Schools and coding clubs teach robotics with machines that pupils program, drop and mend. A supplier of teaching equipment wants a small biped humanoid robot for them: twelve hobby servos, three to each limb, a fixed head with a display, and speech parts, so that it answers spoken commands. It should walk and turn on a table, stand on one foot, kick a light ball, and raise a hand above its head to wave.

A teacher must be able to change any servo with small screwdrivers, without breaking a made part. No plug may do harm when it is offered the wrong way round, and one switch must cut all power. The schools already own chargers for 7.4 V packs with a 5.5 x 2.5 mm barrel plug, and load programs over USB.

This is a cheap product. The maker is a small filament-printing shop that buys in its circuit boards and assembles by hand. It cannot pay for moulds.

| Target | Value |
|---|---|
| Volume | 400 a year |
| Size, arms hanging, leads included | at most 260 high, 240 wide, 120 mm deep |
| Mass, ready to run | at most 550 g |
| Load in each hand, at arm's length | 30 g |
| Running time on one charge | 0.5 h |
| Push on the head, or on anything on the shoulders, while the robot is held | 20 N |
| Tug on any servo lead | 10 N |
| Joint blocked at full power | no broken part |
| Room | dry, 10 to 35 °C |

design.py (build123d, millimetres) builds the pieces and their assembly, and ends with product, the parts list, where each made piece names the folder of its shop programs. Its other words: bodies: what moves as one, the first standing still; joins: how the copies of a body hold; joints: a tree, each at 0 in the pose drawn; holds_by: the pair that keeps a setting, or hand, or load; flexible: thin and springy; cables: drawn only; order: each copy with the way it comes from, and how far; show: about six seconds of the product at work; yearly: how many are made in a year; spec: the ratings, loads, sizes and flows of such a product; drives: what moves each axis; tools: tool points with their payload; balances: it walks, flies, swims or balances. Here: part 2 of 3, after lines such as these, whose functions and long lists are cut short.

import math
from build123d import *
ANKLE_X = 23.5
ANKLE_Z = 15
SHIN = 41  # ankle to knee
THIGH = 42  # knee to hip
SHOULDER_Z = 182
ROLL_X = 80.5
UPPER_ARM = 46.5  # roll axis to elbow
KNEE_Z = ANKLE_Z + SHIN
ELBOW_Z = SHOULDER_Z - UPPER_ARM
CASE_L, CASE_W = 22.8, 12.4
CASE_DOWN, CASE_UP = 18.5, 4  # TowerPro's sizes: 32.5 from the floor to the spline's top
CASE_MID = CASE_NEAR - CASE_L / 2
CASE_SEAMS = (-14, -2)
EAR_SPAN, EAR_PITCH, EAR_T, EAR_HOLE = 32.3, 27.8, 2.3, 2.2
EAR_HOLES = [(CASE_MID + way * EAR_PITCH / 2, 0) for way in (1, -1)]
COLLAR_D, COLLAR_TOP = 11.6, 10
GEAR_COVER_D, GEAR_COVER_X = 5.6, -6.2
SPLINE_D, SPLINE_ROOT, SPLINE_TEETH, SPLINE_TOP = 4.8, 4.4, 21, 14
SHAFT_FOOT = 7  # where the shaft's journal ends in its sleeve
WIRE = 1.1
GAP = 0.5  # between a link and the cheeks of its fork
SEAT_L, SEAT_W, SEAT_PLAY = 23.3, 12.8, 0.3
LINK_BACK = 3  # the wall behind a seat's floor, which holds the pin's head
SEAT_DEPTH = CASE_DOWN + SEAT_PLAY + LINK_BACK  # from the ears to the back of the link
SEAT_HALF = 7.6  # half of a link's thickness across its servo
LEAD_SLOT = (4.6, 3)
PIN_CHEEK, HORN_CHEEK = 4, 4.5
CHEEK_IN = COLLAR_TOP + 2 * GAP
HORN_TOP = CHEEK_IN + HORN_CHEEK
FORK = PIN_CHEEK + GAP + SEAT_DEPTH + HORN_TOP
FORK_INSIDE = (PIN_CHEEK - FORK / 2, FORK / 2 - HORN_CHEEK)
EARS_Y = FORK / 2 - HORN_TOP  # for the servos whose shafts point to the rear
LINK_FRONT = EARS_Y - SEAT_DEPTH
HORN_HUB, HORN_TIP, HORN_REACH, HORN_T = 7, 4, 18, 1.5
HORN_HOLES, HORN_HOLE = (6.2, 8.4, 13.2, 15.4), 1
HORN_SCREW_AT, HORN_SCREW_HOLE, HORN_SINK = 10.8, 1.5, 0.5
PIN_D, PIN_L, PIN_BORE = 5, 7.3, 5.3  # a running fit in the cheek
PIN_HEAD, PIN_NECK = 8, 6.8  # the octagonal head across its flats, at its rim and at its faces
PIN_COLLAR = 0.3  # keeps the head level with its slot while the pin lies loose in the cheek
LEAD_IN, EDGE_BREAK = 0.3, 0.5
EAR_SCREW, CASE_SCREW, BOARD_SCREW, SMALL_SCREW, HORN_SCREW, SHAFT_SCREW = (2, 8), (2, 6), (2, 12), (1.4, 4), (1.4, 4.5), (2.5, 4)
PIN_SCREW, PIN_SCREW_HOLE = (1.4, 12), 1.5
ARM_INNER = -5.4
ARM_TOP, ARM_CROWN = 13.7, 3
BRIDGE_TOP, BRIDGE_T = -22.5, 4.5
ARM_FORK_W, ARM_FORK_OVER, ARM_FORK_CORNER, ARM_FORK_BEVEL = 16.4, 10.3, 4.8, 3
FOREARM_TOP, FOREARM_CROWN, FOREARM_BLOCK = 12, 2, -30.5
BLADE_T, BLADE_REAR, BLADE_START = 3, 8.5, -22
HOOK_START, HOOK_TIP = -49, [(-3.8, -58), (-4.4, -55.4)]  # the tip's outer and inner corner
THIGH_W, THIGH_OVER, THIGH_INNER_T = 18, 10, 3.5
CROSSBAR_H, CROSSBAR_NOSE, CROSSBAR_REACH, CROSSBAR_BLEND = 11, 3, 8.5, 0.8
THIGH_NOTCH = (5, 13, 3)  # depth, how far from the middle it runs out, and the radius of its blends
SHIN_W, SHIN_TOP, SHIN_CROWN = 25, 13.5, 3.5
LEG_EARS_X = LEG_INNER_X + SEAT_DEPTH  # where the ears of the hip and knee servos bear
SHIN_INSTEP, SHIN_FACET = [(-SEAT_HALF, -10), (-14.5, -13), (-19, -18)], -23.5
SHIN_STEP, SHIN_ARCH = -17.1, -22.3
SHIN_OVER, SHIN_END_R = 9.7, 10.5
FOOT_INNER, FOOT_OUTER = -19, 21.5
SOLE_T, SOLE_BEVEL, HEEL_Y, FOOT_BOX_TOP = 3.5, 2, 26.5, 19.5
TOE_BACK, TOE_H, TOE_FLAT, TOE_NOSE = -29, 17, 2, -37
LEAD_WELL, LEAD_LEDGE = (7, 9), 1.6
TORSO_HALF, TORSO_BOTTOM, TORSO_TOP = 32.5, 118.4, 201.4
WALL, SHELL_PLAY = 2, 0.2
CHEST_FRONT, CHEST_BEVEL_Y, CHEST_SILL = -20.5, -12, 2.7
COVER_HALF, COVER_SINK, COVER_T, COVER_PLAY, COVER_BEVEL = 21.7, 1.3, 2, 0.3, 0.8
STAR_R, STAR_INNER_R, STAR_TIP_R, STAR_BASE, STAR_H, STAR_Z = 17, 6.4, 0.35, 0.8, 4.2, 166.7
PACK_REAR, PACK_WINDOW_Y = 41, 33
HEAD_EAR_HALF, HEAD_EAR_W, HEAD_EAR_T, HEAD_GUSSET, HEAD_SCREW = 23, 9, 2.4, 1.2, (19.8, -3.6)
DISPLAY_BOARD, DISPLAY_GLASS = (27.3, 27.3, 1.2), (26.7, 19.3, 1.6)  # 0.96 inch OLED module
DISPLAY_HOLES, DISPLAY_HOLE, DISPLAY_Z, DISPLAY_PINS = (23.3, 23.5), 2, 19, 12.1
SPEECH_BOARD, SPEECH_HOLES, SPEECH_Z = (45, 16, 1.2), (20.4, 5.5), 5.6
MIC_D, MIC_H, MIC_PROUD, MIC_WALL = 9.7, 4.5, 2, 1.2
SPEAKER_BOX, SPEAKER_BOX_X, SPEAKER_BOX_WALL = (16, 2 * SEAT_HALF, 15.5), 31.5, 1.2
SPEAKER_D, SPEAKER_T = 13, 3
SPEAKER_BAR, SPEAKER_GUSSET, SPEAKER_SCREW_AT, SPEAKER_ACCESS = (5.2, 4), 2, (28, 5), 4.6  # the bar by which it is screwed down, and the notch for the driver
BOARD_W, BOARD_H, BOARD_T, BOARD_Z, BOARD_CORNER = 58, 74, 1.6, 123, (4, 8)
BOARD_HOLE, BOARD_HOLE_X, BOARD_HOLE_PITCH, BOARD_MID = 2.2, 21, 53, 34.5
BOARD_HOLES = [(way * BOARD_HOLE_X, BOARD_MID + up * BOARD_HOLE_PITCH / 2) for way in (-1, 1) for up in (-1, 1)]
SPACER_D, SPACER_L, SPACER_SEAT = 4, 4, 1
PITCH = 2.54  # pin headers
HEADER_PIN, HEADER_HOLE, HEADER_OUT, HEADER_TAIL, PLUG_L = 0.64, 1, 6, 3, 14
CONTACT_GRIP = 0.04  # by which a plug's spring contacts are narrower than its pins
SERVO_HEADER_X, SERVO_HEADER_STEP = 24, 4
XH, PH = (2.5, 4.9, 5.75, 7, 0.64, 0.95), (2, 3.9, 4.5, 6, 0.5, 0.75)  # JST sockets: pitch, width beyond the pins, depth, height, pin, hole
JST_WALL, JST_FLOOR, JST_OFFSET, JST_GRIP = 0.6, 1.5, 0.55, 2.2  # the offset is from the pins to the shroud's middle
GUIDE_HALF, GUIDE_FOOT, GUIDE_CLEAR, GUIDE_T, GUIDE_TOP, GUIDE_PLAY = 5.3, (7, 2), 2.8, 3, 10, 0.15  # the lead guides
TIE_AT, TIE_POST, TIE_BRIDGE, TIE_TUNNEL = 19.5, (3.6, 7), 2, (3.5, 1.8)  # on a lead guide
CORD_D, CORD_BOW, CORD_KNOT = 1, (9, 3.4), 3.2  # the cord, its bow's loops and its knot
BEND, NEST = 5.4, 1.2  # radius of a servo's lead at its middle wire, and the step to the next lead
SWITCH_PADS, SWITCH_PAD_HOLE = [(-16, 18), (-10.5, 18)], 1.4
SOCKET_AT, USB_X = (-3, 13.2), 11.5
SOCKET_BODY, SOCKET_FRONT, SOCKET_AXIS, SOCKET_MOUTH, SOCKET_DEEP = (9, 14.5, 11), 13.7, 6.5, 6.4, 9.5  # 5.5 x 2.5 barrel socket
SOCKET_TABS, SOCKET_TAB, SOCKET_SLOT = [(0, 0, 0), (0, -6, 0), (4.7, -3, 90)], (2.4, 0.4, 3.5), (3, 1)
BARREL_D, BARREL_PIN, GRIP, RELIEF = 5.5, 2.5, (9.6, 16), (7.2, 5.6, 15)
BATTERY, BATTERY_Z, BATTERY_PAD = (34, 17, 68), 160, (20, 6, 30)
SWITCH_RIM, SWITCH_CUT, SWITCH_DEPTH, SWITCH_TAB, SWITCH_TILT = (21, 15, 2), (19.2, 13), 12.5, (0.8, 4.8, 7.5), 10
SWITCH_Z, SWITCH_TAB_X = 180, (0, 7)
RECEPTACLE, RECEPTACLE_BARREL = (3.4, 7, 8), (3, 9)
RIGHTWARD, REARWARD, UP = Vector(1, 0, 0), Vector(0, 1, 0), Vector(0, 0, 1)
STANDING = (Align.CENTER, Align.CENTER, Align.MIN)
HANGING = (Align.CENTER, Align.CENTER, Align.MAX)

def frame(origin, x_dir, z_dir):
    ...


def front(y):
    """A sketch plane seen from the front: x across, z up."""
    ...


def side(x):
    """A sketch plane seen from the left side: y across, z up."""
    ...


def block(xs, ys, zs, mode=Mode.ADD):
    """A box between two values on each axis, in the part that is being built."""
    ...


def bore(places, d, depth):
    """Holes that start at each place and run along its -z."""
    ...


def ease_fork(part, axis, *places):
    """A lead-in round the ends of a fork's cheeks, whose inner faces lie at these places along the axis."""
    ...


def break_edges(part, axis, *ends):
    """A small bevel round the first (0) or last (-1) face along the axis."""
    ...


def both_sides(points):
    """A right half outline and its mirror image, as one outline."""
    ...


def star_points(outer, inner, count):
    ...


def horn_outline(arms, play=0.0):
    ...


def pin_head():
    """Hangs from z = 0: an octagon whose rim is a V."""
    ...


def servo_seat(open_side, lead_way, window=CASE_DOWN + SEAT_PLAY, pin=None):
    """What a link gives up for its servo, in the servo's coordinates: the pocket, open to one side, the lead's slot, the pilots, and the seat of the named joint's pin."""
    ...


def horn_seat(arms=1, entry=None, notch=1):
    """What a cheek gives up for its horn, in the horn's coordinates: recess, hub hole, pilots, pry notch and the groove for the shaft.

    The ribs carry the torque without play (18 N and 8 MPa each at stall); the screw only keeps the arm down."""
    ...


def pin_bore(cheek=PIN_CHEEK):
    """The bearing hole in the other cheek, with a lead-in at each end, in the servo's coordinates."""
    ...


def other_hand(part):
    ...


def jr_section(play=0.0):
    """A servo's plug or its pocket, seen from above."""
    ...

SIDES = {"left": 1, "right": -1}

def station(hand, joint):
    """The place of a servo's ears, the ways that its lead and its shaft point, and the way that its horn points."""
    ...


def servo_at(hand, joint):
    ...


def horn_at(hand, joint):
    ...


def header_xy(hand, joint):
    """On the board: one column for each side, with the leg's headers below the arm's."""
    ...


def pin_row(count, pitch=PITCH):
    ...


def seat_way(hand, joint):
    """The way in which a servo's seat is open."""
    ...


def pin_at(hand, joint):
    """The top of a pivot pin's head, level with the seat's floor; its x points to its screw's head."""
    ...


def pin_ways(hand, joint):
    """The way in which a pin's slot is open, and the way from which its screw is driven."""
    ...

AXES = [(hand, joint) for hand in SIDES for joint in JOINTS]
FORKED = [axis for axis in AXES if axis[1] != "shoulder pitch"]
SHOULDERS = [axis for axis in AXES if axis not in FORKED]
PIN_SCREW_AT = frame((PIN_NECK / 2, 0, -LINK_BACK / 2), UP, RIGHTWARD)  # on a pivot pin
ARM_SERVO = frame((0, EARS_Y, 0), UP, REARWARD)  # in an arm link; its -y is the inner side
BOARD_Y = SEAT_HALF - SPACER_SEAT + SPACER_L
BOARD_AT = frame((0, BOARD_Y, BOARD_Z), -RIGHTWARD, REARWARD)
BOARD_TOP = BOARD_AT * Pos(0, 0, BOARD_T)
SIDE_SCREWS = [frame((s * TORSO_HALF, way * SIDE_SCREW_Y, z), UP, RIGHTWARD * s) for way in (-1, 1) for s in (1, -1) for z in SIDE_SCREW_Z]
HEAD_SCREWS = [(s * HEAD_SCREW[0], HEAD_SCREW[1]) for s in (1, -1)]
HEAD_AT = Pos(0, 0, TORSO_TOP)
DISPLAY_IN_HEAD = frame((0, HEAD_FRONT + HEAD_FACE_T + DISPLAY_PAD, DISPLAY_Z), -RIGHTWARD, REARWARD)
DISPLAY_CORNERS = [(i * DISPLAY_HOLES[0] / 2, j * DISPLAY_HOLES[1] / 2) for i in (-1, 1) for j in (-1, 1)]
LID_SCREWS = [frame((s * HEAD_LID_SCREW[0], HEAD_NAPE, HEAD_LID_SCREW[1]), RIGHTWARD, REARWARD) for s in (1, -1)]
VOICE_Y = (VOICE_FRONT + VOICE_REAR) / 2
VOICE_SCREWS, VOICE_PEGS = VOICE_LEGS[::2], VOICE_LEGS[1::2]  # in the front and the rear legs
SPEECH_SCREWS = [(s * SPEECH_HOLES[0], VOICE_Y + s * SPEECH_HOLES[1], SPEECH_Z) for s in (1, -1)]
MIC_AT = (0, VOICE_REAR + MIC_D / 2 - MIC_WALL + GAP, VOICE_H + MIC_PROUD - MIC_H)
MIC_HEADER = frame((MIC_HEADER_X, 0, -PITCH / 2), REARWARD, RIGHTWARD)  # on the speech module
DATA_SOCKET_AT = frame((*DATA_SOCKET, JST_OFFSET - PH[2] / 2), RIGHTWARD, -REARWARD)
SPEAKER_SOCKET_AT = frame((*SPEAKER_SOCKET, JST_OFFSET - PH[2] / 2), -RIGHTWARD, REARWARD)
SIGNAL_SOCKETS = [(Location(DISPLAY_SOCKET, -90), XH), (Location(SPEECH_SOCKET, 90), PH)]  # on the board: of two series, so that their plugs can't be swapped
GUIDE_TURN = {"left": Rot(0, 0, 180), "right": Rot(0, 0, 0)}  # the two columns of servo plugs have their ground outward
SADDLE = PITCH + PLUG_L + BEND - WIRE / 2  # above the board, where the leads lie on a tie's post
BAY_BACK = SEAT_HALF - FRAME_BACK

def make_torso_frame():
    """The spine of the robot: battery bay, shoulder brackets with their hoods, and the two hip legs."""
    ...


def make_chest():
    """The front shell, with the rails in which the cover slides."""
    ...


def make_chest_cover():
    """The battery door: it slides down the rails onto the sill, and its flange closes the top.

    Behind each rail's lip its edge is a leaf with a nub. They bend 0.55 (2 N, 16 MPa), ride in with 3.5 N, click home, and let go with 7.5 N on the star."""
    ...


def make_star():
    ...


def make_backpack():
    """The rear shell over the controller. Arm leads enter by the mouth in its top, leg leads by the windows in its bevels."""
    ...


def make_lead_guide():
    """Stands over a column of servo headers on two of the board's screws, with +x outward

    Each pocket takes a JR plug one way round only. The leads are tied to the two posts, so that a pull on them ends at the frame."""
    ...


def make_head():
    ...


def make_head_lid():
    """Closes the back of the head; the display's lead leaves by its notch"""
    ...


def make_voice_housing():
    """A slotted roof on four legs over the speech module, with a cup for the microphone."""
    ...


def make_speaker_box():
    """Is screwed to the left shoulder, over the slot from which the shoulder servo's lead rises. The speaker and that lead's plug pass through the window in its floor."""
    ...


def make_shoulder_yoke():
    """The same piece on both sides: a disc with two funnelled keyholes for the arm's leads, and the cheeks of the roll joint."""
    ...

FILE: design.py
def make_left_upper_arm():
    """Holds the roll servo above, and forks round the forearm below."""
    inner, bridge = SEAT_HALF - ARM_FORK_W, BRIDGE_TOP - BRIDGE_T
    end = -UPPER_ARM - ARM_FORK_CORNER
    with BuildPart() as part:
        with BuildSketch(front(-FORK / 2)):
            with BuildLine():
                Polyline((SEAT_HALF, end), (SEAT_HALF, BRIDGE_TOP), (inner + ARM_FORK_BEVEL, BRIDGE_TOP), (inner, BRIDGE_TOP - ARM_FORK_BEVEL), (inner, end))
                ThreePointArc((inner, end), (inner + ARM_FORK_W / 2, -UPPER_ARM - ARM_FORK_OVER), (SEAT_HALF, end))
            make_face()
        extrude(amount=FORK, dir=REARWARD)
        break_edges(part, Axis.Y, 0, -1)
        block((inner, SEAT_HALF), FORK_INSIDE, (bridge, -2 * UPPER_ARM), Mode.SUBTRACT)
        ease_fork(part, Axis.Y, *FORK_INSIDE)
        block((inner, ARM_INNER), FORK_INSIDE, (bridge, BRIDGE_TOP), Mode.SUBTRACT)
        with BuildSketch(front(LINK_FRONT)):
            with BuildLine():
                Polyline((SEAT_HALF, ARM_TOP - ARM_CROWN + 1), (SEAT_HALF, BRIDGE_TOP), (ARM_INNER, BRIDGE_TOP), (ARM_INNER, ARM_TOP - ARM_CROWN))
                ThreePointArc((ARM_INNER, ARM_TOP - ARM_CROWN), (1.5, ARM_TOP), (SEAT_HALF, ARM_TOP - ARM_CROWN + 1))
            make_face()
        extrude(amount=SEAT_DEPTH, dir=REARWARD)
        add(ARM_SERVO * servo_seat(-1, CASE_W, pin="shoulder roll"), mode=Mode.SUBTRACT)
        elbow = Pos(0, 0, -UPPER_ARM) * ARM_SERVO
        add(elbow * horn_seat(entry=90), mode=Mode.SUBTRACT)
        add(elbow * pin_bore(), mode=Mode.SUBTRACT)
    return part.part


def make_right_upper_arm():
    return other_hand(make_left_upper_arm())


def make_left_forearm():
    """Holds the elbow servo, and runs out into a blade with a hook."""
    shoulder, palm = FOREARM_TOP - FOREARM_CROWN, SEAT_HALF - BLADE_T
    with BuildPart() as part:
        with BuildSketch(front(LINK_FRONT)):
            with BuildLine():
                ThreePointArc((ARM_INNER, shoulder), (1, FOREARM_TOP), (SEAT_HALF, shoulder))
                Line((SEAT_HALF, shoulder), (SEAT_HALF, HOOK_START))
                for x, tip in zip((SEAT_HALF, palm), HOOK_TIP):
                    TangentArc((x, HOOK_START), tip, tangent=(0, -1))
                Line(*HOOK_TIP)
                Polyline((palm, HOOK_START), (palm, FOREARM_BLOCK), (ARM_INNER, FOREARM_BLOCK), (ARM_INNER, shoulder))
            make_face()
        extrude(amount=BLADE_REAR - LINK_FRONT, dir=REARWARD)
        break_edges(part, Axis.Y, 0, -1)
        block((ARM_INNER, SEAT_HALF), (EARS_Y, BLADE_REAR), (BLADE_START, FOREARM_TOP + 1), Mode.SUBTRACT)
        add(ARM_SERVO * servo_seat(-1, CASE_W, pin="elbow"), mode=Mode.SUBTRACT)
    return part.part


def make_right_forearm():
    return other_hand(make_left_forearm())


def crossbar_section(blend=0.0):
    """A lens with blunt noses."""
    nose, crown = CROSSBAR_NOSE / 2 + blend, CROSSBAR_H / 2 + blend
    with BuildSketch() as section:
        with BuildLine():
            for way in (1, -1):
                ThreePointArc((-CROSSBAR_REACH, way * nose), (0, way * crown), (CROSSBAR_REACH, way * nose))
                Line((way * CROSSBAR_REACH, -nose), (way * CROSSBAR_REACH, nose))
        make_face()
    return section.sketch


def make_thigh():
    """The same H on both sides, about its middle; x = 0 is where the servos' ears bear."""
    length, inner = THIGH + 2 * THIGH_OVER, -SEAT_DEPTH - GAP - THIGH_INNER_T
    notch, run_out, blend = THIGH_NOTCH
    with BuildPart() as part:
        with BuildSketch(side(CHEEK_IN)):
            RectangleRounded(THIGH_W, length, THIGH_W / 2 - 1)
        extrude(amount=HORN_CHEEK)
        break_edges(part, Axis.X, -1)
        with BuildSketch(side(inner)) as plate:
            RectangleRounded(THIGH_W, length, THIGH_W / 2 - 1)
            Polygon((-THIGH_W / 2, run_out), (-THIGH_W / 2, -run_out), (notch - THIGH_W / 2, -CROSSBAR_H / 2 - 1), (notch - THIGH_W / 2, CROSSBAR_H / 2 + 1), align=None, mode=Mode.SUBTRACT)
            fillet(plate.vertices().filter_by_position(Axis.Y, -run_out - GAP, run_out + GAP), blend)
        extrude(amount=THIGH_INNER_T)
        break_edges(part, Axis.X, 0)
        ease_fork(part, Axis.X, inner + THIGH_INNER_T, CHEEK_IN)
        extrude(side(inner) * crossbar_section(), amount=CHEEK_IN - inner, dir=RIGHTWARD)
        loft([side(CHEEK_IN - CROSSBAR_BLEND) * crossbar_section(), side(CHEEK_IN) * crossbar_section(CROSSBAR_BLEND)], ruled=True)
        for way in (1, -1):
            joint = frame((0, 0, way * THIGH / 2), -UP * way, RIGHTWARD)
            add(joint * horn_seat(entry=180, notch=way), mode=Mode.SUBTRACT)
            add(joint * pin_bore(THIGH_INNER_T), mode=Mode.SUBTRACT)
    return part.part


def make_left_shin():
    """Holds the knee servo, and forks fore and aft round the foot's servo; x = 0 is the ankle's axis."""
    ears, end = LEG_EARS_X - ANKLE_X, -SHIN - SHIN_OVER
    with BuildPart() as part:
        with BuildSketch(side(0)):
            with BuildLine():
                ThreePointArc((SEAT_HALF, SHIN_TOP - SHIN_CROWN), (0, SHIN_TOP), (-SEAT_HALF, SHIN_TOP - SHIN_CROWN))
                Line((-SEAT_HALF, SHIN_TOP - SHIN_CROWN), SHIN_INSTEP[0])
                ThreePointArc(*SHIN_INSTEP)
                Polyline(SHIN_INSTEP[-1], (-FORK / 2, SHIN_FACET), (-FORK / 2, end), (FORK_INSIDE[0], end), (FORK_INSIDE[0], SHIN_ARCH), (FORK_INSIDE[1], SHIN_ARCH),
                         (FORK_INSIDE[1], end), (FORK / 2, end), (FORK / 2, SHIN_STEP), (SEAT_HALF, SHIN_STEP), (SEAT_HALF, SHIN_TOP - SHIN_CROWN))
            make_face()
        extrude(amount=SHIN_W / 2, both=True)
        fillet(part.edges().filter_by(Axis.Y).group_by(Axis.Z)[0], SHIN_END_R)
        ease_fork(part, Axis.Y, *FORK_INSIDE)
        fronts = [face for face in part.faces() if face.normal_at().Y < -0.1 and face.center().Y < -SEAT_HALF - 1]  # instep, facet and front cheek
        chamfer([edge for face in fronts for edge in face.edges() if edge.center().Z < SHIN_FACET - 1 or abs(edge.center().X) > SHIN_W / 4], EDGE_BREAK)
        block((ears, SHIN_W / 2), (-SEAT_HALF, FORK_INSIDE[1]), (SHIN_ARCH, SHIN_TOP + 1), Mode.SUBTRACT)  # the servo's ears slide in here from the rear
        add(frame((ears, 0, 0), UP, RIGHTWARD) * servo_seat(-1, CASE_W, pin="knee"), mode=Mode.SUBTRACT)
        ankle = frame((0, EARS_Y, -SHIN), UP, REARWARD)
        add(ankle * horn_seat(entry=180), mode=Mode.SUBTRACT)
        add(ankle * pin_bore(), mode=Mode.SUBTRACT)
    return part.part


def make_right_shin():
    return other_hand(make_left_shin())


def make_left_foot():
    """Stands on z = 0, with x = 0 under the ankle: sole, toe and the box in which the ankle servo lies."""
    near, floor = -CASE_MID - SEAT_L / 2, EARS_Y - CASE_DOWN - SEAT_PLAY
    with BuildPart() as part:
        with BuildSketch(side(FOOT_INNER)):
            with BuildLine():
                Polyline((TOE_BACK - TOE_FLAT, 0), (HEEL_Y, 0), (HEEL_Y, SOLE_T), (EARS_Y, SOLE_T), (EARS_Y, FOOT_BOX_TOP), (LINK_FRONT, FOOT_BOX_TOP),
                         (LINK_FRONT, SOLE_T), (TOE_BACK, SOLE_T), (TOE_BACK, TOE_H), (TOE_BACK - TOE_FLAT, TOE_H))
                ThreePointArc((TOE_BACK - TOE_FLAT, TOE_H), (TOE_NOSE, TOE_H / 2), (TOE_BACK - TOE_FLAT, 0))
            make_face()
        extrude(amount=FOOT_OUTER - FOOT_INNER, dir=RIGHTWARD)
        break_edges(part, Axis.X, 0, -1)
        with BuildSketch(front(TOE_NOSE)):  # the sole's outer edge is bevelled
            Polygon((FOOT_OUTER - SOLE_BEVEL, 0), (FOOT_OUTER, 0), (FOOT_OUTER, SOLE_BEVEL), align=None)
        extrude(amount=HEEL_Y - TOE_NOSE, dir=REARWARD, mode=Mode.SUBTRACT)
        add(frame((0, EARS_Y, ANKLE_Z), -RIGHTWARD, REARWARD) * servo_seat(1, LEAD_WELL[0], pin="ankle"), mode=Mode.SUBTRACT)
        block((near - LEAD_WELL[0], near), (floor, floor + LEAD_WELL[1]), (ANKLE_Z - LEAD_SLOT[0] / 2, FOOT_BOX_TOP), Mode.SUBTRACT)
        block((near - LEAD_WELL[0], near), (floor, EARS_Y), (FOOT_BOX_TOP - LEAD_LEDGE, FOOT_BOX_TOP), Mode.SUBTRACT)
    return part.part


def make_right_foot():
    return other_hand(make_left_foot())


def make_pivot_pin():
    """Hangs from z = 0. It is put into its cheek from inside, the link slides over its head, and a screw across the head draws it into its V seat without play.

    To open the fork, that screw and the horn come out, and the link slides off with its servo."""
    with BuildPart() as part:
        add(pin_head())
        extrude(part.faces().sort_by(Axis.Z)[0], amount=PIN_COLLAR)
        Cylinder(PIN_D / 2, PIN_L, align=HANGING)
        chamfer(part.edges().group_by(Axis.Z)[0], LEAD_IN)
        block((PIN_NECK / 2, PIN_HEAD), (-PIN_HEAD, PIN_HEAD), (0, -LINK_BACK), Mode.SUBTRACT)  # the flat under the screw's head
        bore([PIN_SCREW_AT], PIN_SCREW_HOLE, PIN_HEAD)
    return part.part


def make_controller_board():
    """The bare board, with the middle of its lower edge at the origin"""
    half, (cut_x, cut_y) = BOARD_W / 2, BOARD_CORNER
    with BuildPart() as part:
        with BuildSketch():
            Polygon(*both_sides([(half - cut_x, 0), (half, cut_y), (half, BOARD_H)]), align=None)
            with Locations(*BOARD_HOLES):
                Circle(BOARD_HOLE / 2, mode=Mode.SUBTRACT)
            with Locations(*[header_xy(*axis) for axis in AXES]):
                with Locations(*pin_row(3)):
                    Circle(HEADER_HOLE / 2, mode=Mode.SUBTRACT)
            for place, (pitch, *_, hole) in SIGNAL_SOCKETS:
                with Locations(place):
                    with Locations(*pin_row(4, pitch)):
                        Circle(hole / 2, mode=Mode.SUBTRACT)
            with Locations(*SWITCH_PADS):
                Circle(SWITCH_PAD_HOLE / 2, mode=Mode.SUBTRACT)
            with Locations(*[Location((SOCKET_AT[0] + x, SOCKET_AT[1] + y), turn) for x, y, turn in SOCKET_TABS]):
                SlotOverall(*SOCKET_SLOT, mode=Mode.SUBTRACT)
        extrude(amount=BOARD_T)
    return part.part


# ================================================================ bought pieces
def make_servo_case():
    with BuildPart() as part:
        with BuildSketch(Plane.XY.offset(-CASE_DOWN)):
            with Locations((CASE_MID, 0)):
                RectangleRounded(CASE_L, CASE_W, 0.6)
        extrude(amount=CASE_DOWN + CASE_UP)
        for z in CASE_SEAMS:  # between floor, middle and lid
            with BuildSketch(Plane.XY.offset(z)):
                with Locations((CASE_MID, 0)):
                    Rectangle(CASE_L + 1, CASE_W + 1)
                    Rectangle(CASE_L - 0.5, CASE_W - 0.5, mode=Mode.SUBTRACT)
            extrude(amount=0.25, mode=Mode.SUBTRACT)
        with BuildSketch():
            with Locations((CASE_MID, 0)):
                RectangleRounded(EAR_SPAN, CASE_W, 1)
            with Locations(*EAR_HOLES):
                Circle(EAR_HOLE / 2, mode=Mode.SUBTRACT)
        extrude(amount=EAR_T)
        with BuildSketch(Plane.XY.offset(CASE_UP)):
            Circle(COLLAR_D / 2)
            with Locations((GEAR_COVER_X, 0)):
                Circle(GEAR_COVER_D / 2)
        extrude(amount=COLLAR_TOP - CASE_UP)
        bore([(0, 0, COLLAR_TOP)], SPLINE_D + 0.06, COLLAR_TOP - SHAFT_FOOT)
    return part.part


def make_servo_output():
    with BuildPart() as part:
        with Locations((0, 0, SHAFT_FOOT)):
            Cylinder(SPLINE_D / 2, CHEEK_IN - SHAFT_FOOT, align=STANDING)
        with BuildSketch(Plane.XY.offset(CHEEK_IN)):
            Polygon(*star_points(SPLINE_D / 2 - 0.02, SPLINE_ROOT / 2, SPLINE_TEETH), align=None)
        extrude(amount=SPLINE_TOP - CHEEK_IN)
        bore([(0, 0, SPLINE_TOP)], SHAFT_SCREW[0], SHAFT_SCREW[1] + 1)
    return part.part

def horn(arms):
    with BuildPart() as part:
        with BuildSketch(Plane.XY.offset(HORN_TOP)):
            add(horn_outline(arms))
            for at, d in [(at, HORN_HOLE) for at in HORN_HOLES] + [(HORN_SCREW_AT, HORN_SCREW_HOLE)]:
                with PolarLocations(at, arms):
                    Circle(d / 2, mode=Mode.SUBTRACT)
        extrude(amount=-HORN_T)
        with Locations((0, 0, HORN_TOP)):
            Cylinder(HORN_HUB / 2, HORN_CHEEK, align=HANGING)
            CounterBoreHole(SHAFT_SCREW[0] / 2 + 0.1, SHAFT_SCREW[0] + 0.15, HORN_SINK)
        with BuildSketch(Plane.XY.offset(CHEEK_IN)):  # socket for the 21-tooth spline
            Polygon(*star_points(SPLINE_D / 2, SPLINE_ROOT / 2 + 0.02, SPLINE_TEETH), align=None)
        extrude(amount=SPLINE_TOP - CHEEK_IN, mode=Mode.SUBTRACT)
    return part.part


def make_single_horn():
    return horn(1)


def make_double_horn():
    return horn(2)


def screw(d, length, head, height, tip, tip_length):
    """A pan head with a cross recess, bearing on z = 0."""
    with BuildPart() as part:
        with BuildSketch(Plane.XZ):
            with BuildLine():
                Polyline((0.3 * head, height), (0, height), (0, -length), (tip / 2, -length), (d / 2, tip_length - length), (d / 2, 0), (head / 2, 0), (head / 2, 0.5 * height))
                RadiusArc((head / 2, 0.5 * height), (0.3 * head, height), -height)
            make_face()
        revolve(axis=Axis.Z)
        with Locations((0, 0, height)):
            for turn in (0, 90):
                Box(0.55 * head, 0.14 * head, 0.55 * height, rotation=(0, 0, turn), align=HANGING, mode=Mode.SUBTRACT)
    return part.part


def tapping_screw(d, length):
    return screw(d, length, 1.9 * d, 0.83 * d, 0.2 * d, 0.8 * d)


def make_ear_screw():
    return tapping_screw(*EAR_SCREW)


def make_case_screw():
    return tapping_screw(*CASE_SCREW)


def make_board_screw():
    return tapping_screw(*BOARD_SCREW)


def make_horn_screw():
    return tapping_screw(*HORN_SCREW)


def make_pin_screw():
    return tapping_screw(*PIN_SCREW)


def make_small_screw():
    return tapping_screw(*SMALL_SCREW)


def make_shaft_screw():
    d, length = SHAFT_SCREW
    return screw(d, length, 2 * d, 2.1, 1.9, 0.3)


def add_header(pins, tail):
    """A 2.54 mm pin header on z = 0, in the part that is being built."""
    Box(pins * PITCH, PITCH, PITCH, align=STANDING)
    with Locations(*[(x, y, -tail) for x, y in pin_row(pins)]):
        Box(HEADER_PIN, HEADER_PIN, tail + PITCH + HEADER_OUT, align=STANDING)


def make_servo_header():
    with BuildPart() as part:
        add_header(3, HEADER_TAIL)
    return part.part


def crimp_plug(section, pins):
    """The housing at the end of a lead, as it stands on its 2.54 mm header."""
    with BuildPart() as part:
        extrude(Plane.XY.offset(PITCH) * section, amount=PLUG_L, dir=UP)
        with Locations(*[(x, y, PITCH) for x, y in pin_row(pins)]):
            Box(HEADER_PIN - CONTACT_GRIP, HEADER_PIN - CONTACT_GRIP, HEADER_OUT + 1, align=STANDING, mode=Mode.SUBTRACT)
    return part.part


def make_servo_plug():
    return crimp_plug(jr_section(), 3)


def make_microphone_plug():
    return crimp_plug(Rectangle(2 * PITCH, PITCH), 2)


def jst_section(series, pins, play=0.0):
    """What a JST shroud leaves free: the plug's body, and its key in a slot of the front wall."""
    pitch, beyond, deep = series[:3]
    with BuildSketch() as section:
        with Locations((0, -JST_OFFSET)):
            Rectangle((pins - 1) * pitch + beyond - 2 * (JST_WALL + play), deep - 2 * (JST_WALL + play))
            Rectangle((pins - 1) * pitch - 2 * play, deep / 2, align=(Align.CENTER, Align.MIN))
    return section.sketch


def jst_socket(series, pins, tail=0.0):
    """A keyed shroud on z = 0, about its row of pins"""
    pitch, beyond, deep, high, pin, _ = series
    with BuildPart() as part:
        with Locations((0, -JST_OFFSET)):
            Box((pins - 1) * pitch + beyond, deep, high, align=STANDING)
        extrude(Plane.XY.offset(JST_FLOOR) * jst_section(series, pins), amount=high, dir=UP, mode=Mode.SUBTRACT)
        with Locations(*[(x, y, -tail) for x, y in pin_row(pins, pitch)]):
            Box(pin, pin, tail + high - 1, align=STANDING)
    return part.part


def jst_plug(series, pins):
    """As it stands in its socket, with a rim to pull it by"""
    pitch, beyond, deep, high, pin, _ = series
    with BuildPart() as part:
        extrude(Plane.XY.offset(JST_FLOOR) * jst_section(series, pins, GUIDE_PLAY / 2), amount=high + JST_GRIP - JST_FLOOR, dir=UP)
        with Locations((0, -JST_OFFSET, high + JST_GRIP)):
            Box((pins - 1) * pitch + beyond, deep - JST_WALL, JST_GRIP / 2, align=HANGING)
        with Locations(*[(x, y, JST_FLOOR) for x, y in pin_row(pins, pitch)]):
            Box(pin - CONTACT_GRIP, pin - CONTACT_GRIP, high - JST_FLOOR, align=STANDING, mode=Mode.SUBTRACT)
    return part.part


def make_display_socket():
    return jst_socket(XH, 4, HEADER_TAIL)


def make_display_plug():
    return jst_plug(XH, 4)


def make_speech_socket():
    return jst_socket(PH, 4, HEADER_TAIL)


def make_speech_plug():
    return jst_plug(PH, 4)


def make_speaker_plug():
    return jst_plug(PH, 2)


def make_display_board():
    """Its front lies on z = 0; its lead is soldered into the four pads at its top"""
    with BuildPart() as part:
        with BuildSketch():
            RectangleRounded(*DISPLAY_BOARD[:2], 1)
            with Locations(*DISPLAY_CORNERS):
                Circle(DISPLAY_HOLE / 2, mode=Mode.SUBTRACT)
        extrude(amount=DISPLAY_BOARD[2])
        with Locations(*[(x, DISPLAY_PINS, DISPLAY_BOARD[2]) for x, _ in pin_row(4)]):
            Cone(0.9, 0.5, GAP, align=STANDING)
    return part.part


def make_display_glass():
    with BuildPart() as part:
        Box(*DISPLAY_GLASS, align=HANGING)
    return part.part


def make_speech_module():
    """Its board stands on z = 0, with the chip above. Below lie the data socket, facing forward, the speaker's, open at the rear, and the microphone's header"""
    with BuildPart() as part:
        Box(*SPEECH_BOARD, align=STANDING)
        bore([(x, y - VOICE_Y, SPEECH_BOARD[2]) for x, y, _ in SPEECH_SCREWS], 1.6, SPEECH_BOARD[2])
        with Locations((0, 0, SPEECH_BOARD[2])):
            Box(10, 6, 1.6, align=STANDING)
        add(DATA_SOCKET_AT * jst_socket(PH, 4))
        add(SPEAKER_SOCKET_AT * jst_socket(PH, 2))
        with Locations(MIC_HEADER):
            add_header(2, 0)
    return part.part


def make_microphone_can():
    with BuildPart() as part:
        Cylinder(MIC_D / 2, MIC_H, align=STANDING)
        fillet(part.edges().group_by(Axis.Z)[-1], 0.25)
    return part.part


def make_microphone_cloth():
    with BuildPart() as part:
        with Locations((0, 0, MIC_H)):
            Cylinder(MIC_D / 2 - 0.3, 0.2, align=STANDING)
    return part.part


def make_speaker():
    with BuildPart() as part:
        Cylinder(SPEAKER_D / 2, SPEAKER_T, align=STANDING)
        Cone(SPEAKER_D / 2 - 1, SPEAKER_D / 4, 0.6, align=STANDING, mode=Mode.SUBTRACT)
    return part.part


def make_power_socket():
    """A 5.5 x 2.5 barrel socket on the board's top; the plug enters from -y"""
    wide, long, high = SOCKET_BODY
    with BuildPart() as part:
        block((-wide / 2, wide / 2), (-SOCKET_FRONT, long - SOCKET_FRONT), (0, high))
        with Locations(frame((0, -SOCKET_FRONT, SOCKET_AXIS), RIGHTWARD, REARWARD)):
            Cylinder(SOCKET_MOUTH / 2, SOCKET_DEEP, align=STANDING, mode=Mode.SUBTRACT)
            with Locations((0, 0, 1)):
                Cylinder(BARREL_PIN / 2, SOCKET_DEEP, align=STANDING)
        with Locations(*[Location((x, y, 1), turn) for x, y, turn in SOCKET_TABS]):
            Box(SOCKET_TAB[0], SOCKET_TAB[1] + 0.02, SOCKET_TAB[2] + 1, align=HANGING)
    return part.part


def make_power_plug():
    """The barrel stands on z = 0, with the grip and its ribbed relief below."""
    (grip_d, grip_l), (top_d, end_d, relief_l), ribs = GRIP, RELIEF, 5
    with BuildPart() as part:
        Cylinder(BARREL_D / 2, SOCKET_DEEP, align=STANDING)
        Cylinder((BARREL_PIN - CONTACT_GRIP) / 2, SOCKET_DEEP, align=STANDING, mode=Mode.SUBTRACT)
        Cylinder(grip_d / 2, grip_l, align=HANGING)
        chamfer(part.edges().group_by(Axis.Z)[0], 1.2)
        with Locations((0, 0, -grip_l)):
            Cylinder(end_d / 2 - 0.7, relief_l, align=HANGING)
        for k in range(ribs):
            with Locations((0, 0, -grip_l - (k + 1) * relief_l / ribs)):
                Cylinder((top_d + (end_d - top_d) * k / (ribs - 1)) / 2, 0.65 * relief_l / ribs, align=STANDING)
        with BuildSketch(side(0)):  # a spine ties the ribs together
            Polygon(*both_sides([(end_d / 2 - 0.2, -grip_l - relief_l), (top_d / 2 - 0.2, -grip_l)]), align=None)
        extrude(amount=0.6, both=True)
    return part.part


def make_battery():
    """Two pouch cells and their protection board in a shrink sleeve"""
    with BuildPart() as part:
        Box(*BATTERY)
        fillet(part.edges(), 2)
    return part.part


def make_battery_pad():
    """As sold. The cover squeezes it by 0.8, and it presses the battery on the cover with about 6 N"""
    with BuildPart() as part:
        Box(*BATTERY_PAD)
    return part.part


def make_board_spacer():
    """Leaves air behind the board, and room for its leads and for a USB plug"""
    with BuildPart() as part:
        Cylinder(SPACER_D / 2, SPACER_L, align=HANGING)
        Cylinder(BOARD_HOLE / 2, SPACER_L, align=HANGING, mode=Mode.SUBTRACT)
    return part.part


def make_lead_cord():
    """Two turns round the bridge of a lead guide's post, whose top lies on z = 0, and the three leads on it. The bow hangs beside the post"""
    inside, (long, wide) = (TIE_POST[0], TIE_BRIDGE + 2 * NEST + WIRE), CORD_BOW
    with BuildPart() as part:
        with BuildSketch(front(0)):
            with Locations((0, inside[1] / 2 - TIE_BRIDGE)):
                RectangleRounded(inside[0] + 2 * CORD_D, inside[1] + 2 * CORD_D, CORD_D)
                Rectangle(*inside, mode=Mode.SUBTRACT)
        extrude(amount=CORD_D, both=True)
        with BuildSketch(front(0)):
            with Locations((-inside[0] / 2 - GAP - wide / 2, -long / 2)):
                SlotOverall(long, wide, rotation=90)
                SlotOverall(long - 2 * CORD_D, wide - 2 * CORD_D, rotation=90, mode=Mode.SUBTRACT)
        extrude(amount=CORD_D, both=True)
        block((-long, long), (-0.1, 0.1), (-2 * long, long), Mode.SUBTRACT)  # parts the two turns and the two loops
        with Locations((-inside[0] / 2 - 2 * CORD_D, 0, 0)):
            Sphere(CORD_KNOT / 2)
    return part.part


def make_switch_receptacle():
    """Pushed onto a 4.8 x 0.8 tab whose root lies on z = 0; its wire leaves toward +y"""
    with BuildPart() as part:
        Box(*RECEPTACLE, align=HANGING)
        with Locations(frame((0, 0, -RECEPTACLE[2] / 2), RIGHTWARD, REARWARD)):
            Cylinder(RECEPTACLE_BARREL[0] / 2, RECEPTACLE_BARREL[1], align=STANDING)
        Box(SWITCH_TAB[0] - CONTACT_GRIP, SWITCH_TAB[1] + SHELL_PLAY, RECEPTACLE[2], align=HANGING, mode=Mode.SUBTRACT)
    return part.part


def make_switch_housing():
    """The rim seats on the panel at z = 0, and two wedges snap behind it"""
    (cut_l, cut_w), end = SWITCH_CUT, SWITCH_CUT[0] / 2 - 0.2
    with BuildPart() as part:
        Box(*SWITCH_RIM, align=STANDING)
        fillet(part.edges().filter_by(Axis.Z), 1)
        Box(cut_l - 0.3, cut_w - 0.3, SWITCH_DEPTH, align=HANGING)
        with BuildSketch(Plane.XZ):
            Polygon((end, -WALL), (end + 0.75, -WALL - 0.1), (end, -0.65 * SWITCH_DEPTH), align=None)
            mirror(about=Plane.YZ)
        extrude(amount=0.22 * cut_w, both=True)
        block((1.15 - cut_l / 2, cut_l / 2 - 1.15), (0.85 - cut_w / 2, cut_w / 2 - 0.85), (-4.6, SWITCH_RIM[2]), Mode.SUBTRACT)
        with Locations((0, 0, SWITCH_RIM[2] / 2)):
            Cylinder(0.65, cut_w - 0.8, rotation=(90, 0, 0), mode=Mode.SUBTRACT)
        with Locations(*[(x, 0, -SWITCH_DEPTH) for x in SWITCH_TAB_X]):
            Box(*SWITCH_TAB, align=HANGING)
    return part.part


def make_switch_rocker():
    r, slope, dip = SWITCH_CUT[0] / 2 - 1.3, math.tan(math.radians(SWITCH_TILT)), 1.3
    with BuildPart() as part:
        with BuildSketch(Plane.XZ):
            Circle(r)
            Polygon((0, dip), (-r, dip + r * slope), (-r, -2), (r, -2), (r, dip + r * slope), align=None, mode=Mode.INTERSECT)
        extrude(amount=SWITCH_CUT[1] / 2 - 1, both=True)
        Cylinder(0.6, SWITCH_CUT[1] - 0.9, rotation=(90, 0, 0))
    return part.part


# ================================================================ assembly
DISPLAY_AT = HEAD_AT * DISPLAY_IN_HEAD
DISPLAY_SOCKET_PLACE, SPEECH_SOCKET_PLACE = (BOARD_TOP * place for place, _ in SIGNAL_SOCKETS)
GUIDES = [BOARD_TOP * Pos(-s * SERVO_HEADER_X, BOARD_MID) * GUIDE_TURN[hand] for hand, s in SIDES.items()]
SOCKET_PLACE = BOARD_TOP * Pos(*SOCKET_AT)
PLUG_AT = (SOCKET_PLACE * Pos(0, -SOCKET_FRONT, SOCKET_AXIS)).position
SWITCH_AT = frame((0, PACK_REAR, SWITCH_Z), RIGHTWARD, REARWARD)
SPEAKER_BOX_AT = Pos(SPEAKER_BOX_X, -SEAT_HALF, TORSO_TOP)
SPEAKER_AT = SPEAKER_BOX_AT * frame((0, SPEAKER_BOX_WALL, SPEAKER_BOX[2] / 2), RIGHTWARD, REARWARD)
SPEECH_AT = HEAD_AT * Pos(0, VOICE_Y, SPEECH_Z)
BATTERY_Y = CHEST_FRONT + COVER_SINK + COVER_T + BATTERY[1] / 2
SWITCH_TABS = [SWITCH_AT * Pos(x, 0, -SWITCH_DEPTH) for x in SWITCH_TAB_X]
HORN_SCREWS = [(axis, way) for axis in AXES for way in ((1, -1) if axis in SHOULDERS else (1,))]

if __name__ == "__main__":
    yoke, thigh, pin, pin_screw, guide = make_shoulder_yoke(), make_thigh(), make_pivot_pin(), make_pin_screw(), make_lead_guide()
    case, output, single_horn, double_horn = make_servo_case(), make_servo_output(), make_single_horn(), make_double_horn()
    ear_screw, case_screw, small_screw, shaft_screw = make_ear_screw(), make_case_screw(), make_small_screw(), make_shaft_screw()
    board_screw, horn_screw, spacer, cord, receptacle = make_board_screw(), make_horn_screw(), make_board_spacer(), make_lead_cord(), make_switch_receptacle()
    servo_header, servo_plug, speech_plug = make_servo_header(), make_servo_plug(), make_speech_plug()
    assembly = Compound(children=[
        Location() * make_torso_frame(),  # Torso frame-1
        Location() * make_chest(),  # Chest-1
        Location() * make_chest_cover(),  # Chest cover-1
        frame((0, CHEST_FRONT + COVER_SINK, STAR_Z), RIGHTWARD, -REARWARD) * make_star(),  # Star-1
        Location() * make_backpack(),  # Backpack-1
        HEAD_AT * make_head(),  # Head-1
        HEAD_AT * make_head_lid(),  # Head lid-1
        HEAD_AT * make_voice_housing(),  # Voice housing-1
        SPEAKER_BOX_AT * make_speaker_box(),  # Speaker box-1
        Pos(ROLL_X, 0, SHOULDER_Z) * yoke,  # Shoulder yoke-1
        Pos(-ROLL_X, 0, SHOULDER_Z) * Rot(0, 180, 0) * yoke,  # Shoulder yoke-2
        Pos(ROLL_X, 0, SHOULDER_Z) * make_left_upper_arm(),  # Left upper arm-1
        Pos(-ROLL_X, 0, SHOULDER_Z) * make_right_upper_arm(),  # Right upper arm-1
        Pos(ROLL_X, 0, ELBOW_Z) * make_left_forearm(),  # Left forearm-1
        Pos(-ROLL_X, 0, ELBOW_Z) * make_right_forearm(),  # Right forearm-1
        Pos(LEG_EARS_X, 0, KNEE_Z + THIGH / 2) * thigh,  # Thigh-1
        Pos(-LEG_EARS_X, 0, KNEE_Z + THIGH / 2) * Rot(0, 180, 0) * thigh,  # Thigh-2
        Pos(ANKLE_X, 0, KNEE_Z) * make_left_shin(),  # Left shin-1
        Pos(-ANKLE_X, 0, KNEE_Z) * make_right_shin(),  # Right shin-1
        Pos(ANKLE_X, 0, 0) * make_left_foot(),  # Left foot-1
        Pos(-ANKLE_X, 0, 0) * make_right_foot(),  # Right foot-1
        *[pin_at(*axis) * pin for axis in FORKED],  # Pivot pin
        *[pin_at(*axis) * PIN_SCREW_AT * pin_screw for axis in FORKED],  # Pin screw
        *[servo_at(*axis) * case for axis in AXES],  # Servo case
        *[horn_at(*axis) * output for axis in AXES],  # Servo output
        *[horn_at(*axis) * single_horn for axis in FORKED],  # Single horn
        *[horn_at(*axis) * double_horn for axis in SHOULDERS],  # Double horn
        *[servo_at(*axis) * Pos(*hole, EAR_T) * ear_screw for axis in AXES for hole in EAR_HOLES],  # Ear screw
        *[horn_at(*axis) * Pos(0, 0, HORN_TOP - HORN_SINK) * shaft_screw for axis in AXES],  # Shaft screw
        *[horn_at(*axis) * Pos(way * HORN_SCREW_AT, 0, HORN_TOP) * horn_screw for axis, way in HORN_SCREWS],  # Horn screw
        *[place * ear_screw for place in SIDE_SCREWS],  # Shell screw
        *[HEAD_AT * Pos(*screw_at, HEAD_EAR_T) * ear_screw for screw_at in HEAD_SCREWS],  # Head screw
        HEAD_AT * Pos(*SPEAKER_SCREW_AT, SPEAKER_BAR[1]) * board_screw,  # Speaker screw-1
        *[HEAD_AT * place * case_screw for place in LID_SCREWS],  # Lid screw
        *[frame((*leg, TORSO_TOP - WALL), RIGHTWARD, -UP) * case_screw for leg in VOICE_SCREWS],  # Housing screw
        BOARD_AT * make_controller_board(),  # Controller board-1
        *[BOARD_AT * Pos(*hole) * spacer for hole in BOARD_HOLES],  # Board spacer
        *[place * guide for place in GUIDES],  # Lead guide
        *[BOARD_TOP * Pos(*hole, GUIDE_FOOT[1]) * board_screw for hole in BOARD_HOLES],  # Board screw
        *[BOARD_TOP * Pos(*header_xy(*axis)) * servo_header for axis in AXES],  # Servo header
        *[BOARD_TOP * Pos(*header_xy(hand, joint)) * GUIDE_TURN[hand] * servo_plug for hand, joint in AXES],  # Servo plug
        DISPLAY_SOCKET_PLACE * make_display_socket(),  # Display socket-1
        DISPLAY_SOCKET_PLACE * make_display_plug(),  # Display plug-1
        SPEECH_SOCKET_PLACE * make_speech_socket(),  # Speech socket-1
        *[place * speech_plug for place in (SPEECH_SOCKET_PLACE, SPEECH_AT * DATA_SOCKET_AT)],  # Speech plug
        SPEECH_AT * SPEAKER_SOCKET_AT * make_speaker_plug(),  # Speaker plug-1
        SOCKET_PLACE * make_power_socket(),  # Power socket-1
        Pos(PLUG_AT) * make_power_plug(),  # Power plug-1
        Pos(0, BAY_BACK - BATTERY_PAD[1] / 2, BATTERY_Z) * make_battery_pad(),  # Battery pad-1
        Pos(0, BATTERY_Y, BATTERY_Z) * make_battery(),  # Battery-1
        SWITCH_AT * make_switch_housing(),  # Switch housing-1
        SWITCH_AT * Pos(0, 0, SWITCH_RIM[2] / 2) * Rot(0, SWITCH_TILT, 0) * make_switch_rocker(),  # Switch rocker-1
        *[tab * receptacle for tab in SWITCH_TABS],  # Switch receptacle
        *[place * Pos(0, way * TIE_AT, SADDLE) * cord for place in GUIDES for way in (1, -1)],  # Lead cord
        DISPLAY_AT * make_display_board(),  # Display board-1
        DISPLAY_AT * make_display_glass(),  # Display glass-1
        *[DISPLAY_AT * Pos(*corner, DISPLAY_BOARD[2]) * small_screw for corner in DISPLAY_CORNERS],  # Display screw
        SPEECH_AT * make_speech_module(),  # Speech module-1
        SPEECH_AT * MIC_HEADER * make_microphone_plug(),  # Microphone plug-1
        *[HEAD_AT * frame(at, RIGHTWARD, -UP) * small_screw for at in SPEECH_SCREWS],  # Module screw
        HEAD_AT * Pos(MIC_AT) * make_microphone_can(),  # Microphone can-1
        HEAD_AT * Pos(MIC_AT) * make_microphone_cloth(),  # Microphone cloth-1
        SPEAKER_AT * make_speaker(),  # Speaker-1
    ])


# ================================================================ product
BLUE, GREY, PURPLE = "#8fdbea plastic", "#62686e plastic", "#8e35b0 plastic"
SERVO = "hobby servo MG90S, micro 13 g, metal gears, 180 deg, 4.8 to 6 V, 0.18 N m"
DISPLAY = "OLED display module 0.96 inch, 128 x 64, I2C, 3.3 V, pads in the order GND VCC SCL SDA"
MICROPHONE = "electret microphone 9745 on two leads, -44 dB"
SWITCH = "snap-in rocker switch KCD1, 21 x 15, single pole, 10 A"
STALL_TORQUE, SERVO_SPEED = 0.18, 600
RANGES = {"shoulder pitch": [-15, 165], "shoulder roll": [-15, 100], "elbow": [-80, 100], "hip": [-60, 60], "knee": [-30, 75], "ankle": [-30, 30]}
# The elbow turns in any pose, but a hanging arm's hook meets the thigh at 32 degrees inward; its whole range is listed for the raised arm
ARM_RAISED = 90
# For each joint: the link above it, the link below it, and the one of them that holds the servo.
LINKS = {"shoulder pitch": ("torso", "yoke", "torso"), "shoulder roll": ("yoke", "upper arm", "upper arm"), "elbow": ("upper arm", "forearm", "forearm"),
         "hip": ("torso", "thigh", "torso"), "knee": ("thigh", "shin", "shin"), "ankle": ("shin", "foot", "foot")}


def printed(name, finish):
    return {name: {"folder": name.lower().replace(" ", "_"), "material": "PLA", "finish": finish}}


def bought(name, material, finish, grams):
    return {"bought": name, "material": material, "finish": finish, "grams": grams}


def tapping(size, finish="nickel"):
    return {"bought": "TAPPING {}x{}".format(*size), "finish": finish}


def copies(piece, *numbers):
    return [f"{piece}-{n}" for n in numbers]


def body_name(hand, link):
    return link if link == "torso" else f"{hand} {link}"


def link_copy(hand, link):
    shared = {"yoke": "Shoulder yoke", "thigh": "Thigh"}
    if link == "torso":
        return "Torso frame-1"
    return f"{shared[link]}-{list(SIDES).index(hand) + 1}" if link in shared else f"{hand.title()} {link}-1"


def kit(hand, joint):
    """The names of the copies that make one joint."""
    axis = (hand, joint)
    n = AXES.index(axis) + 1
    names = {"case": f"Servo case-{n}", "output": f"Servo output-{n}", "ear screws": copies("Ear screw", 2 * n - 1, 2 * n), "shaft screw": f"Shaft screw-{n}",
             "horn screws": [f"Horn screw-{k + 1}" for k, (owner, _) in enumerate(HORN_SCREWS) if owner == axis]}
    if axis in SHOULDERS:
        return {**names, "horn": f"Double horn-{SHOULDERS.index(axis) + 1}", "pins": [], "pin screws": []}
    k = FORKED.index(axis) + 1
    return {**names, "horn": f"Single horn-{k}", "pins": copies("Pivot pin", k), "pin screws": copies("Pin screw", k)}


def bodies():
    found = {"torso": ["Torso frame-1"], **{body_name(hand, LINKS[joint][1]): [link_copy(hand, LINKS[joint][1])] for hand, joint in AXES}}
    for hand, joint in AXES:
        (above, below, holder), parts = LINKS[joint], kit(hand, joint)
        found[body_name(hand, holder)] += [parts["case"], *parts["ear screws"], *parts["pins"], *parts["pin screws"]]
        found[body_name(hand, above if holder == below else below)] += [parts["output"], parts["horn"], parts["shaft screw"], *parts["horn screws"]]
    return found


def hinge(hand, joint):
    """Positive: arm and thigh forward, arm outward, elbow inward, knee backward, and the foot's outer edge down."""
    s, (above, below, _) = SIDES[hand], LINKS[joint]
    axis = {"shoulder pitch": [-1, 0, 0], "shoulder roll": [0, -s, 0], "elbow": [0, s, 0], "hip": [-1, 0, 0], "knee": [1, 0, 0], "ankle": [0, s, 0]}[joint]
    first = {"after": {f"{hand} shoulder pitch": ARM_RAISED}} if joint == "elbow" else {}
    return {"name": f"{hand} {joint}", "type": "hinge", "on": body_name(hand, above), "moves": body_name(hand, below), "at": list(station(hand, joint)[0]), "axis": axis, "range": RANGES[joint], **first}


def put(names, way, travel=30):
    return {"put": names, "from": list(way), "travel": travel}


def group(name, steps, way, travel=50):
    return [{"group": name, "steps": steps}, put([f"@{name}"], way, travel)]


def servo_steps(hand, joint):
    """A servo slides in at the open side of its seat, so that its lead enters the slot."""
    parts, shaft, way = kit(hand, joint), station(hand, joint)[2], seat_way(hand, joint)
    servo = [parts["case"], parts["output"]]
    entry = {"put": servo, "path": [list(way * (SEAT_HALF + 1.5 * WIRE)), list(shaft * 40)]} if joint == "knee" else put(servo, way)
    return [entry, put(parts["ear screws"], shaft, 12)]


def pin_step(hand, joint):
    """A pin goes into its cheek from inside the empty fork."""
    return {"put": kit(hand, joint)["pins"], "path": [list(station(hand, joint)[2] * PIN_L), list(pin_ways(hand, joint)[0] * -30)]}


def fork_steps(hand, joint):
    """Closes a joint: a screw fixes the pin's head in the link, and the horn with its screws goes in at the other cheek."""
    parts, shaft = kit(hand, joint), station(hand, joint)[2]
    return [put(parts["pin screws"], pin_ways(hand, joint)[1], 20), put([parts["horn"]], shaft, 12), put([parts["shaft screw"], *parts["horn screws"]], shaft, 12)]


def link_steps(hand, joint):
    """A link takes its servo on the bench, and then slides into its fork and over the pin's head."""
    link = LINKS[joint][1]
    steps = [{"put": [link_copy(hand, link)]}, *servo_steps(hand, joint)]
    return [pin_step(hand, joint), *group(f"{hand} {link}", steps, -pin_ways(hand, joint)[0]), *fork_steps(hand, joint)]


def leg_steps(hand):
    thigh_steps = [{"put": [link_copy(hand, "thigh")]}, pin_step(hand, "hip")]
    return [*group(f"{hand} thigh", thigh_steps, pin_ways(hand, "hip")[0]), *fork_steps(hand, "hip"), *link_steps(hand, "knee"), *link_steps(hand, "ankle")]


def arm_steps(hand):
    parts, out = kit(hand, "shoulder pitch"), RIGHTWARD * SIDES[hand]
    yoke_steps = [{"put": [link_copy(hand, "yoke")]}, put([parts["horn"]], out, 40), put(parts["horn screws"], out, 40)]
    return [*group(f"{hand} yoke", yoke_steps, out, 20), put([parts["shaft screw"]], out, 40), *link_steps(hand, "shoulder roll"), *link_steps(hand, "elbow")]


def numbered(piece, count):
    return copies(piece, *range(1, count + 1))

def order():
    """Every plug is mated in the open. The backpack is held 50 mm off the frame while its switch and speech leads are plugged in, and the speaker is plugged in from outside after it."""
    board = [{"put": ["Controller board-1"]}, put([*numbered("Servo header", 12), "Display socket-1", "Speech socket-1", "Power socket-1"], REARWARD, 15)]
    head = [{"put": ["Head-1"]}, put(["Display board-1", "Display glass-1"], REARWARD), put(numbered("Display screw", 4), REARWARD),
            put(["Head lid-1"], REARWARD, 15), put(numbered("Lid screw", 2), REARWARD, 20)]
    voice = [{"put": ["Voice housing-1"]}, put(["Speech module-1"], -UP, 15), put(numbered("Module screw", 2), -UP, 15), put(["Microphone plug-1"], RIGHTWARD, 15),
             put(["Speech plug-2"], -REARWARD, 15), put(["Microphone can-1", "Microphone cloth-1"], UP, 10)]
    pack = [{"put": ["Backpack-1"]}, put(["Switch housing-1", "Switch rocker-1"], REARWARD, 25), *group("voice", voice, UP, 15),
            put(numbered("Housing screw", 2), -UP, 95), put(numbered("Switch receptacle", 2), -REARWARD)]
    build_pack, fit_pack = group("backpack", pack, REARWARD, 50)
    return [
        {"put": ["Torso frame-1"]}, *[step for hand in SIDES for joint in ("shoulder pitch", "hip") for step in servo_steps(hand, joint)],
        *leg_steps("left"), *leg_steps("right"), *arm_steps("left"), *arm_steps("right"),
        put(numbered("Board spacer", 4), REARWARD, 10), *group("controller", board, REARWARD, 20), put(numbered("Lead guide", 2), REARWARD, 15), put(numbered("Board screw", 4), REARWARD, 25),
        *group("head", head, UP, 20), put(numbered("Head screw", 2), UP, 40),
        *group("speaker", [{"put": ["Speaker box-1"]}, {"put": ["Speaker-1"], "path": [[0, SPEAKER_T + GAP, 0], [0, 0, -20]]}], UP, 20), put(["Speaker screw-1"], UP, 40),
        put([*numbered("Servo plug", 12), "Display plug-1"], REARWARD, 15), {"put": numbered("Lead cord", 4), "in_place": "tied"},
        build_pack, put(["Speech plug-1"], REARWARD, 15), fit_pack, put(copies("Shell screw", 5, 6), RIGHTWARD, 12), put(copies("Shell screw", 7, 8), -RIGHTWARD, 12),
        put(["Speaker plug-1"], REARWARD, 15),
        put(["Chest-1"], -REARWARD), put(copies("Shell screw", 1, 2), RIGHTWARD, 12), put(copies("Shell screw", 3, 4), -RIGHTWARD, 12),
        put(["Battery pad-1"], -REARWARD), put(["Battery-1"], -REARWARD),
        *group("cover", [{"put": ["Chest cover-1"]}, put(["Star-1"], -REARWARD, 10)], UP, 85),
        {"put": ["Power plug-1"], "path": [[0, 0, -20], [0, 30, 0]]},
    ]


# ================================================================ leads
FAN = (1, 0.7)  # how far the wires have parted at a plug, and at the stop before it


def lead(colours, d, route, spread=(None, None), fan=FAN):
    """The wires of a flat lead. route: (body, point, the way that it runs there or None, the way that its wires lie side by side); spread: their pitch at each end."""
    points, wires, across = [Vector(stop[1]) for stop in route], [[] for _ in colours], Vector(route[0][3])
    for k, (body, _, way, wide) in enumerate(route):
        way = Vector(way or (points[k + 1] - points[k]).normalized() + (points[k] - points[k - 1]).normalized()).normalized()
        wide = (Vector(wide) - way * way.dot(Vector(wide))).normalized()
        across = wide if wide.dot(across) > -0.3 else -wide
        fans = [d + (end - d) * share for end, steps in zip(spread, (k, len(route) - 1 - k)) for share in fan[steps:steps + 1] if end]
        pitch = max([d, *fans])
        for n, wire in enumerate(wires):
            wire.append([body, [round(v, 2) for v in points[k] + across * pitch * (n - (len(colours) - 1) / 2)], [round(v, 3) for v in way]])
    return [{"d": d, "finish": f"{colour} plastic", "through": wire} for colour, wire in zip(colours, wires)]


BROWN, RED, ORANGE, BLACK, WHITE, YELLOW, GREEN = "#4a2a1c", "#c8321e", "#f08c28", "#141414", "#eeeeee", "#e8c820", "#2a8a3c"
X, Y, Z = (1, 0, 0), (0, 1, 0), (0, 0, 1)
TO_RIGHT, TO_FRONT, DOWN = (-1, 0, 0), (0, -1, 0), (0, 0, -1)
PLUG_Y = BOARD_Y + BOARD_T + PITCH + PLUG_L
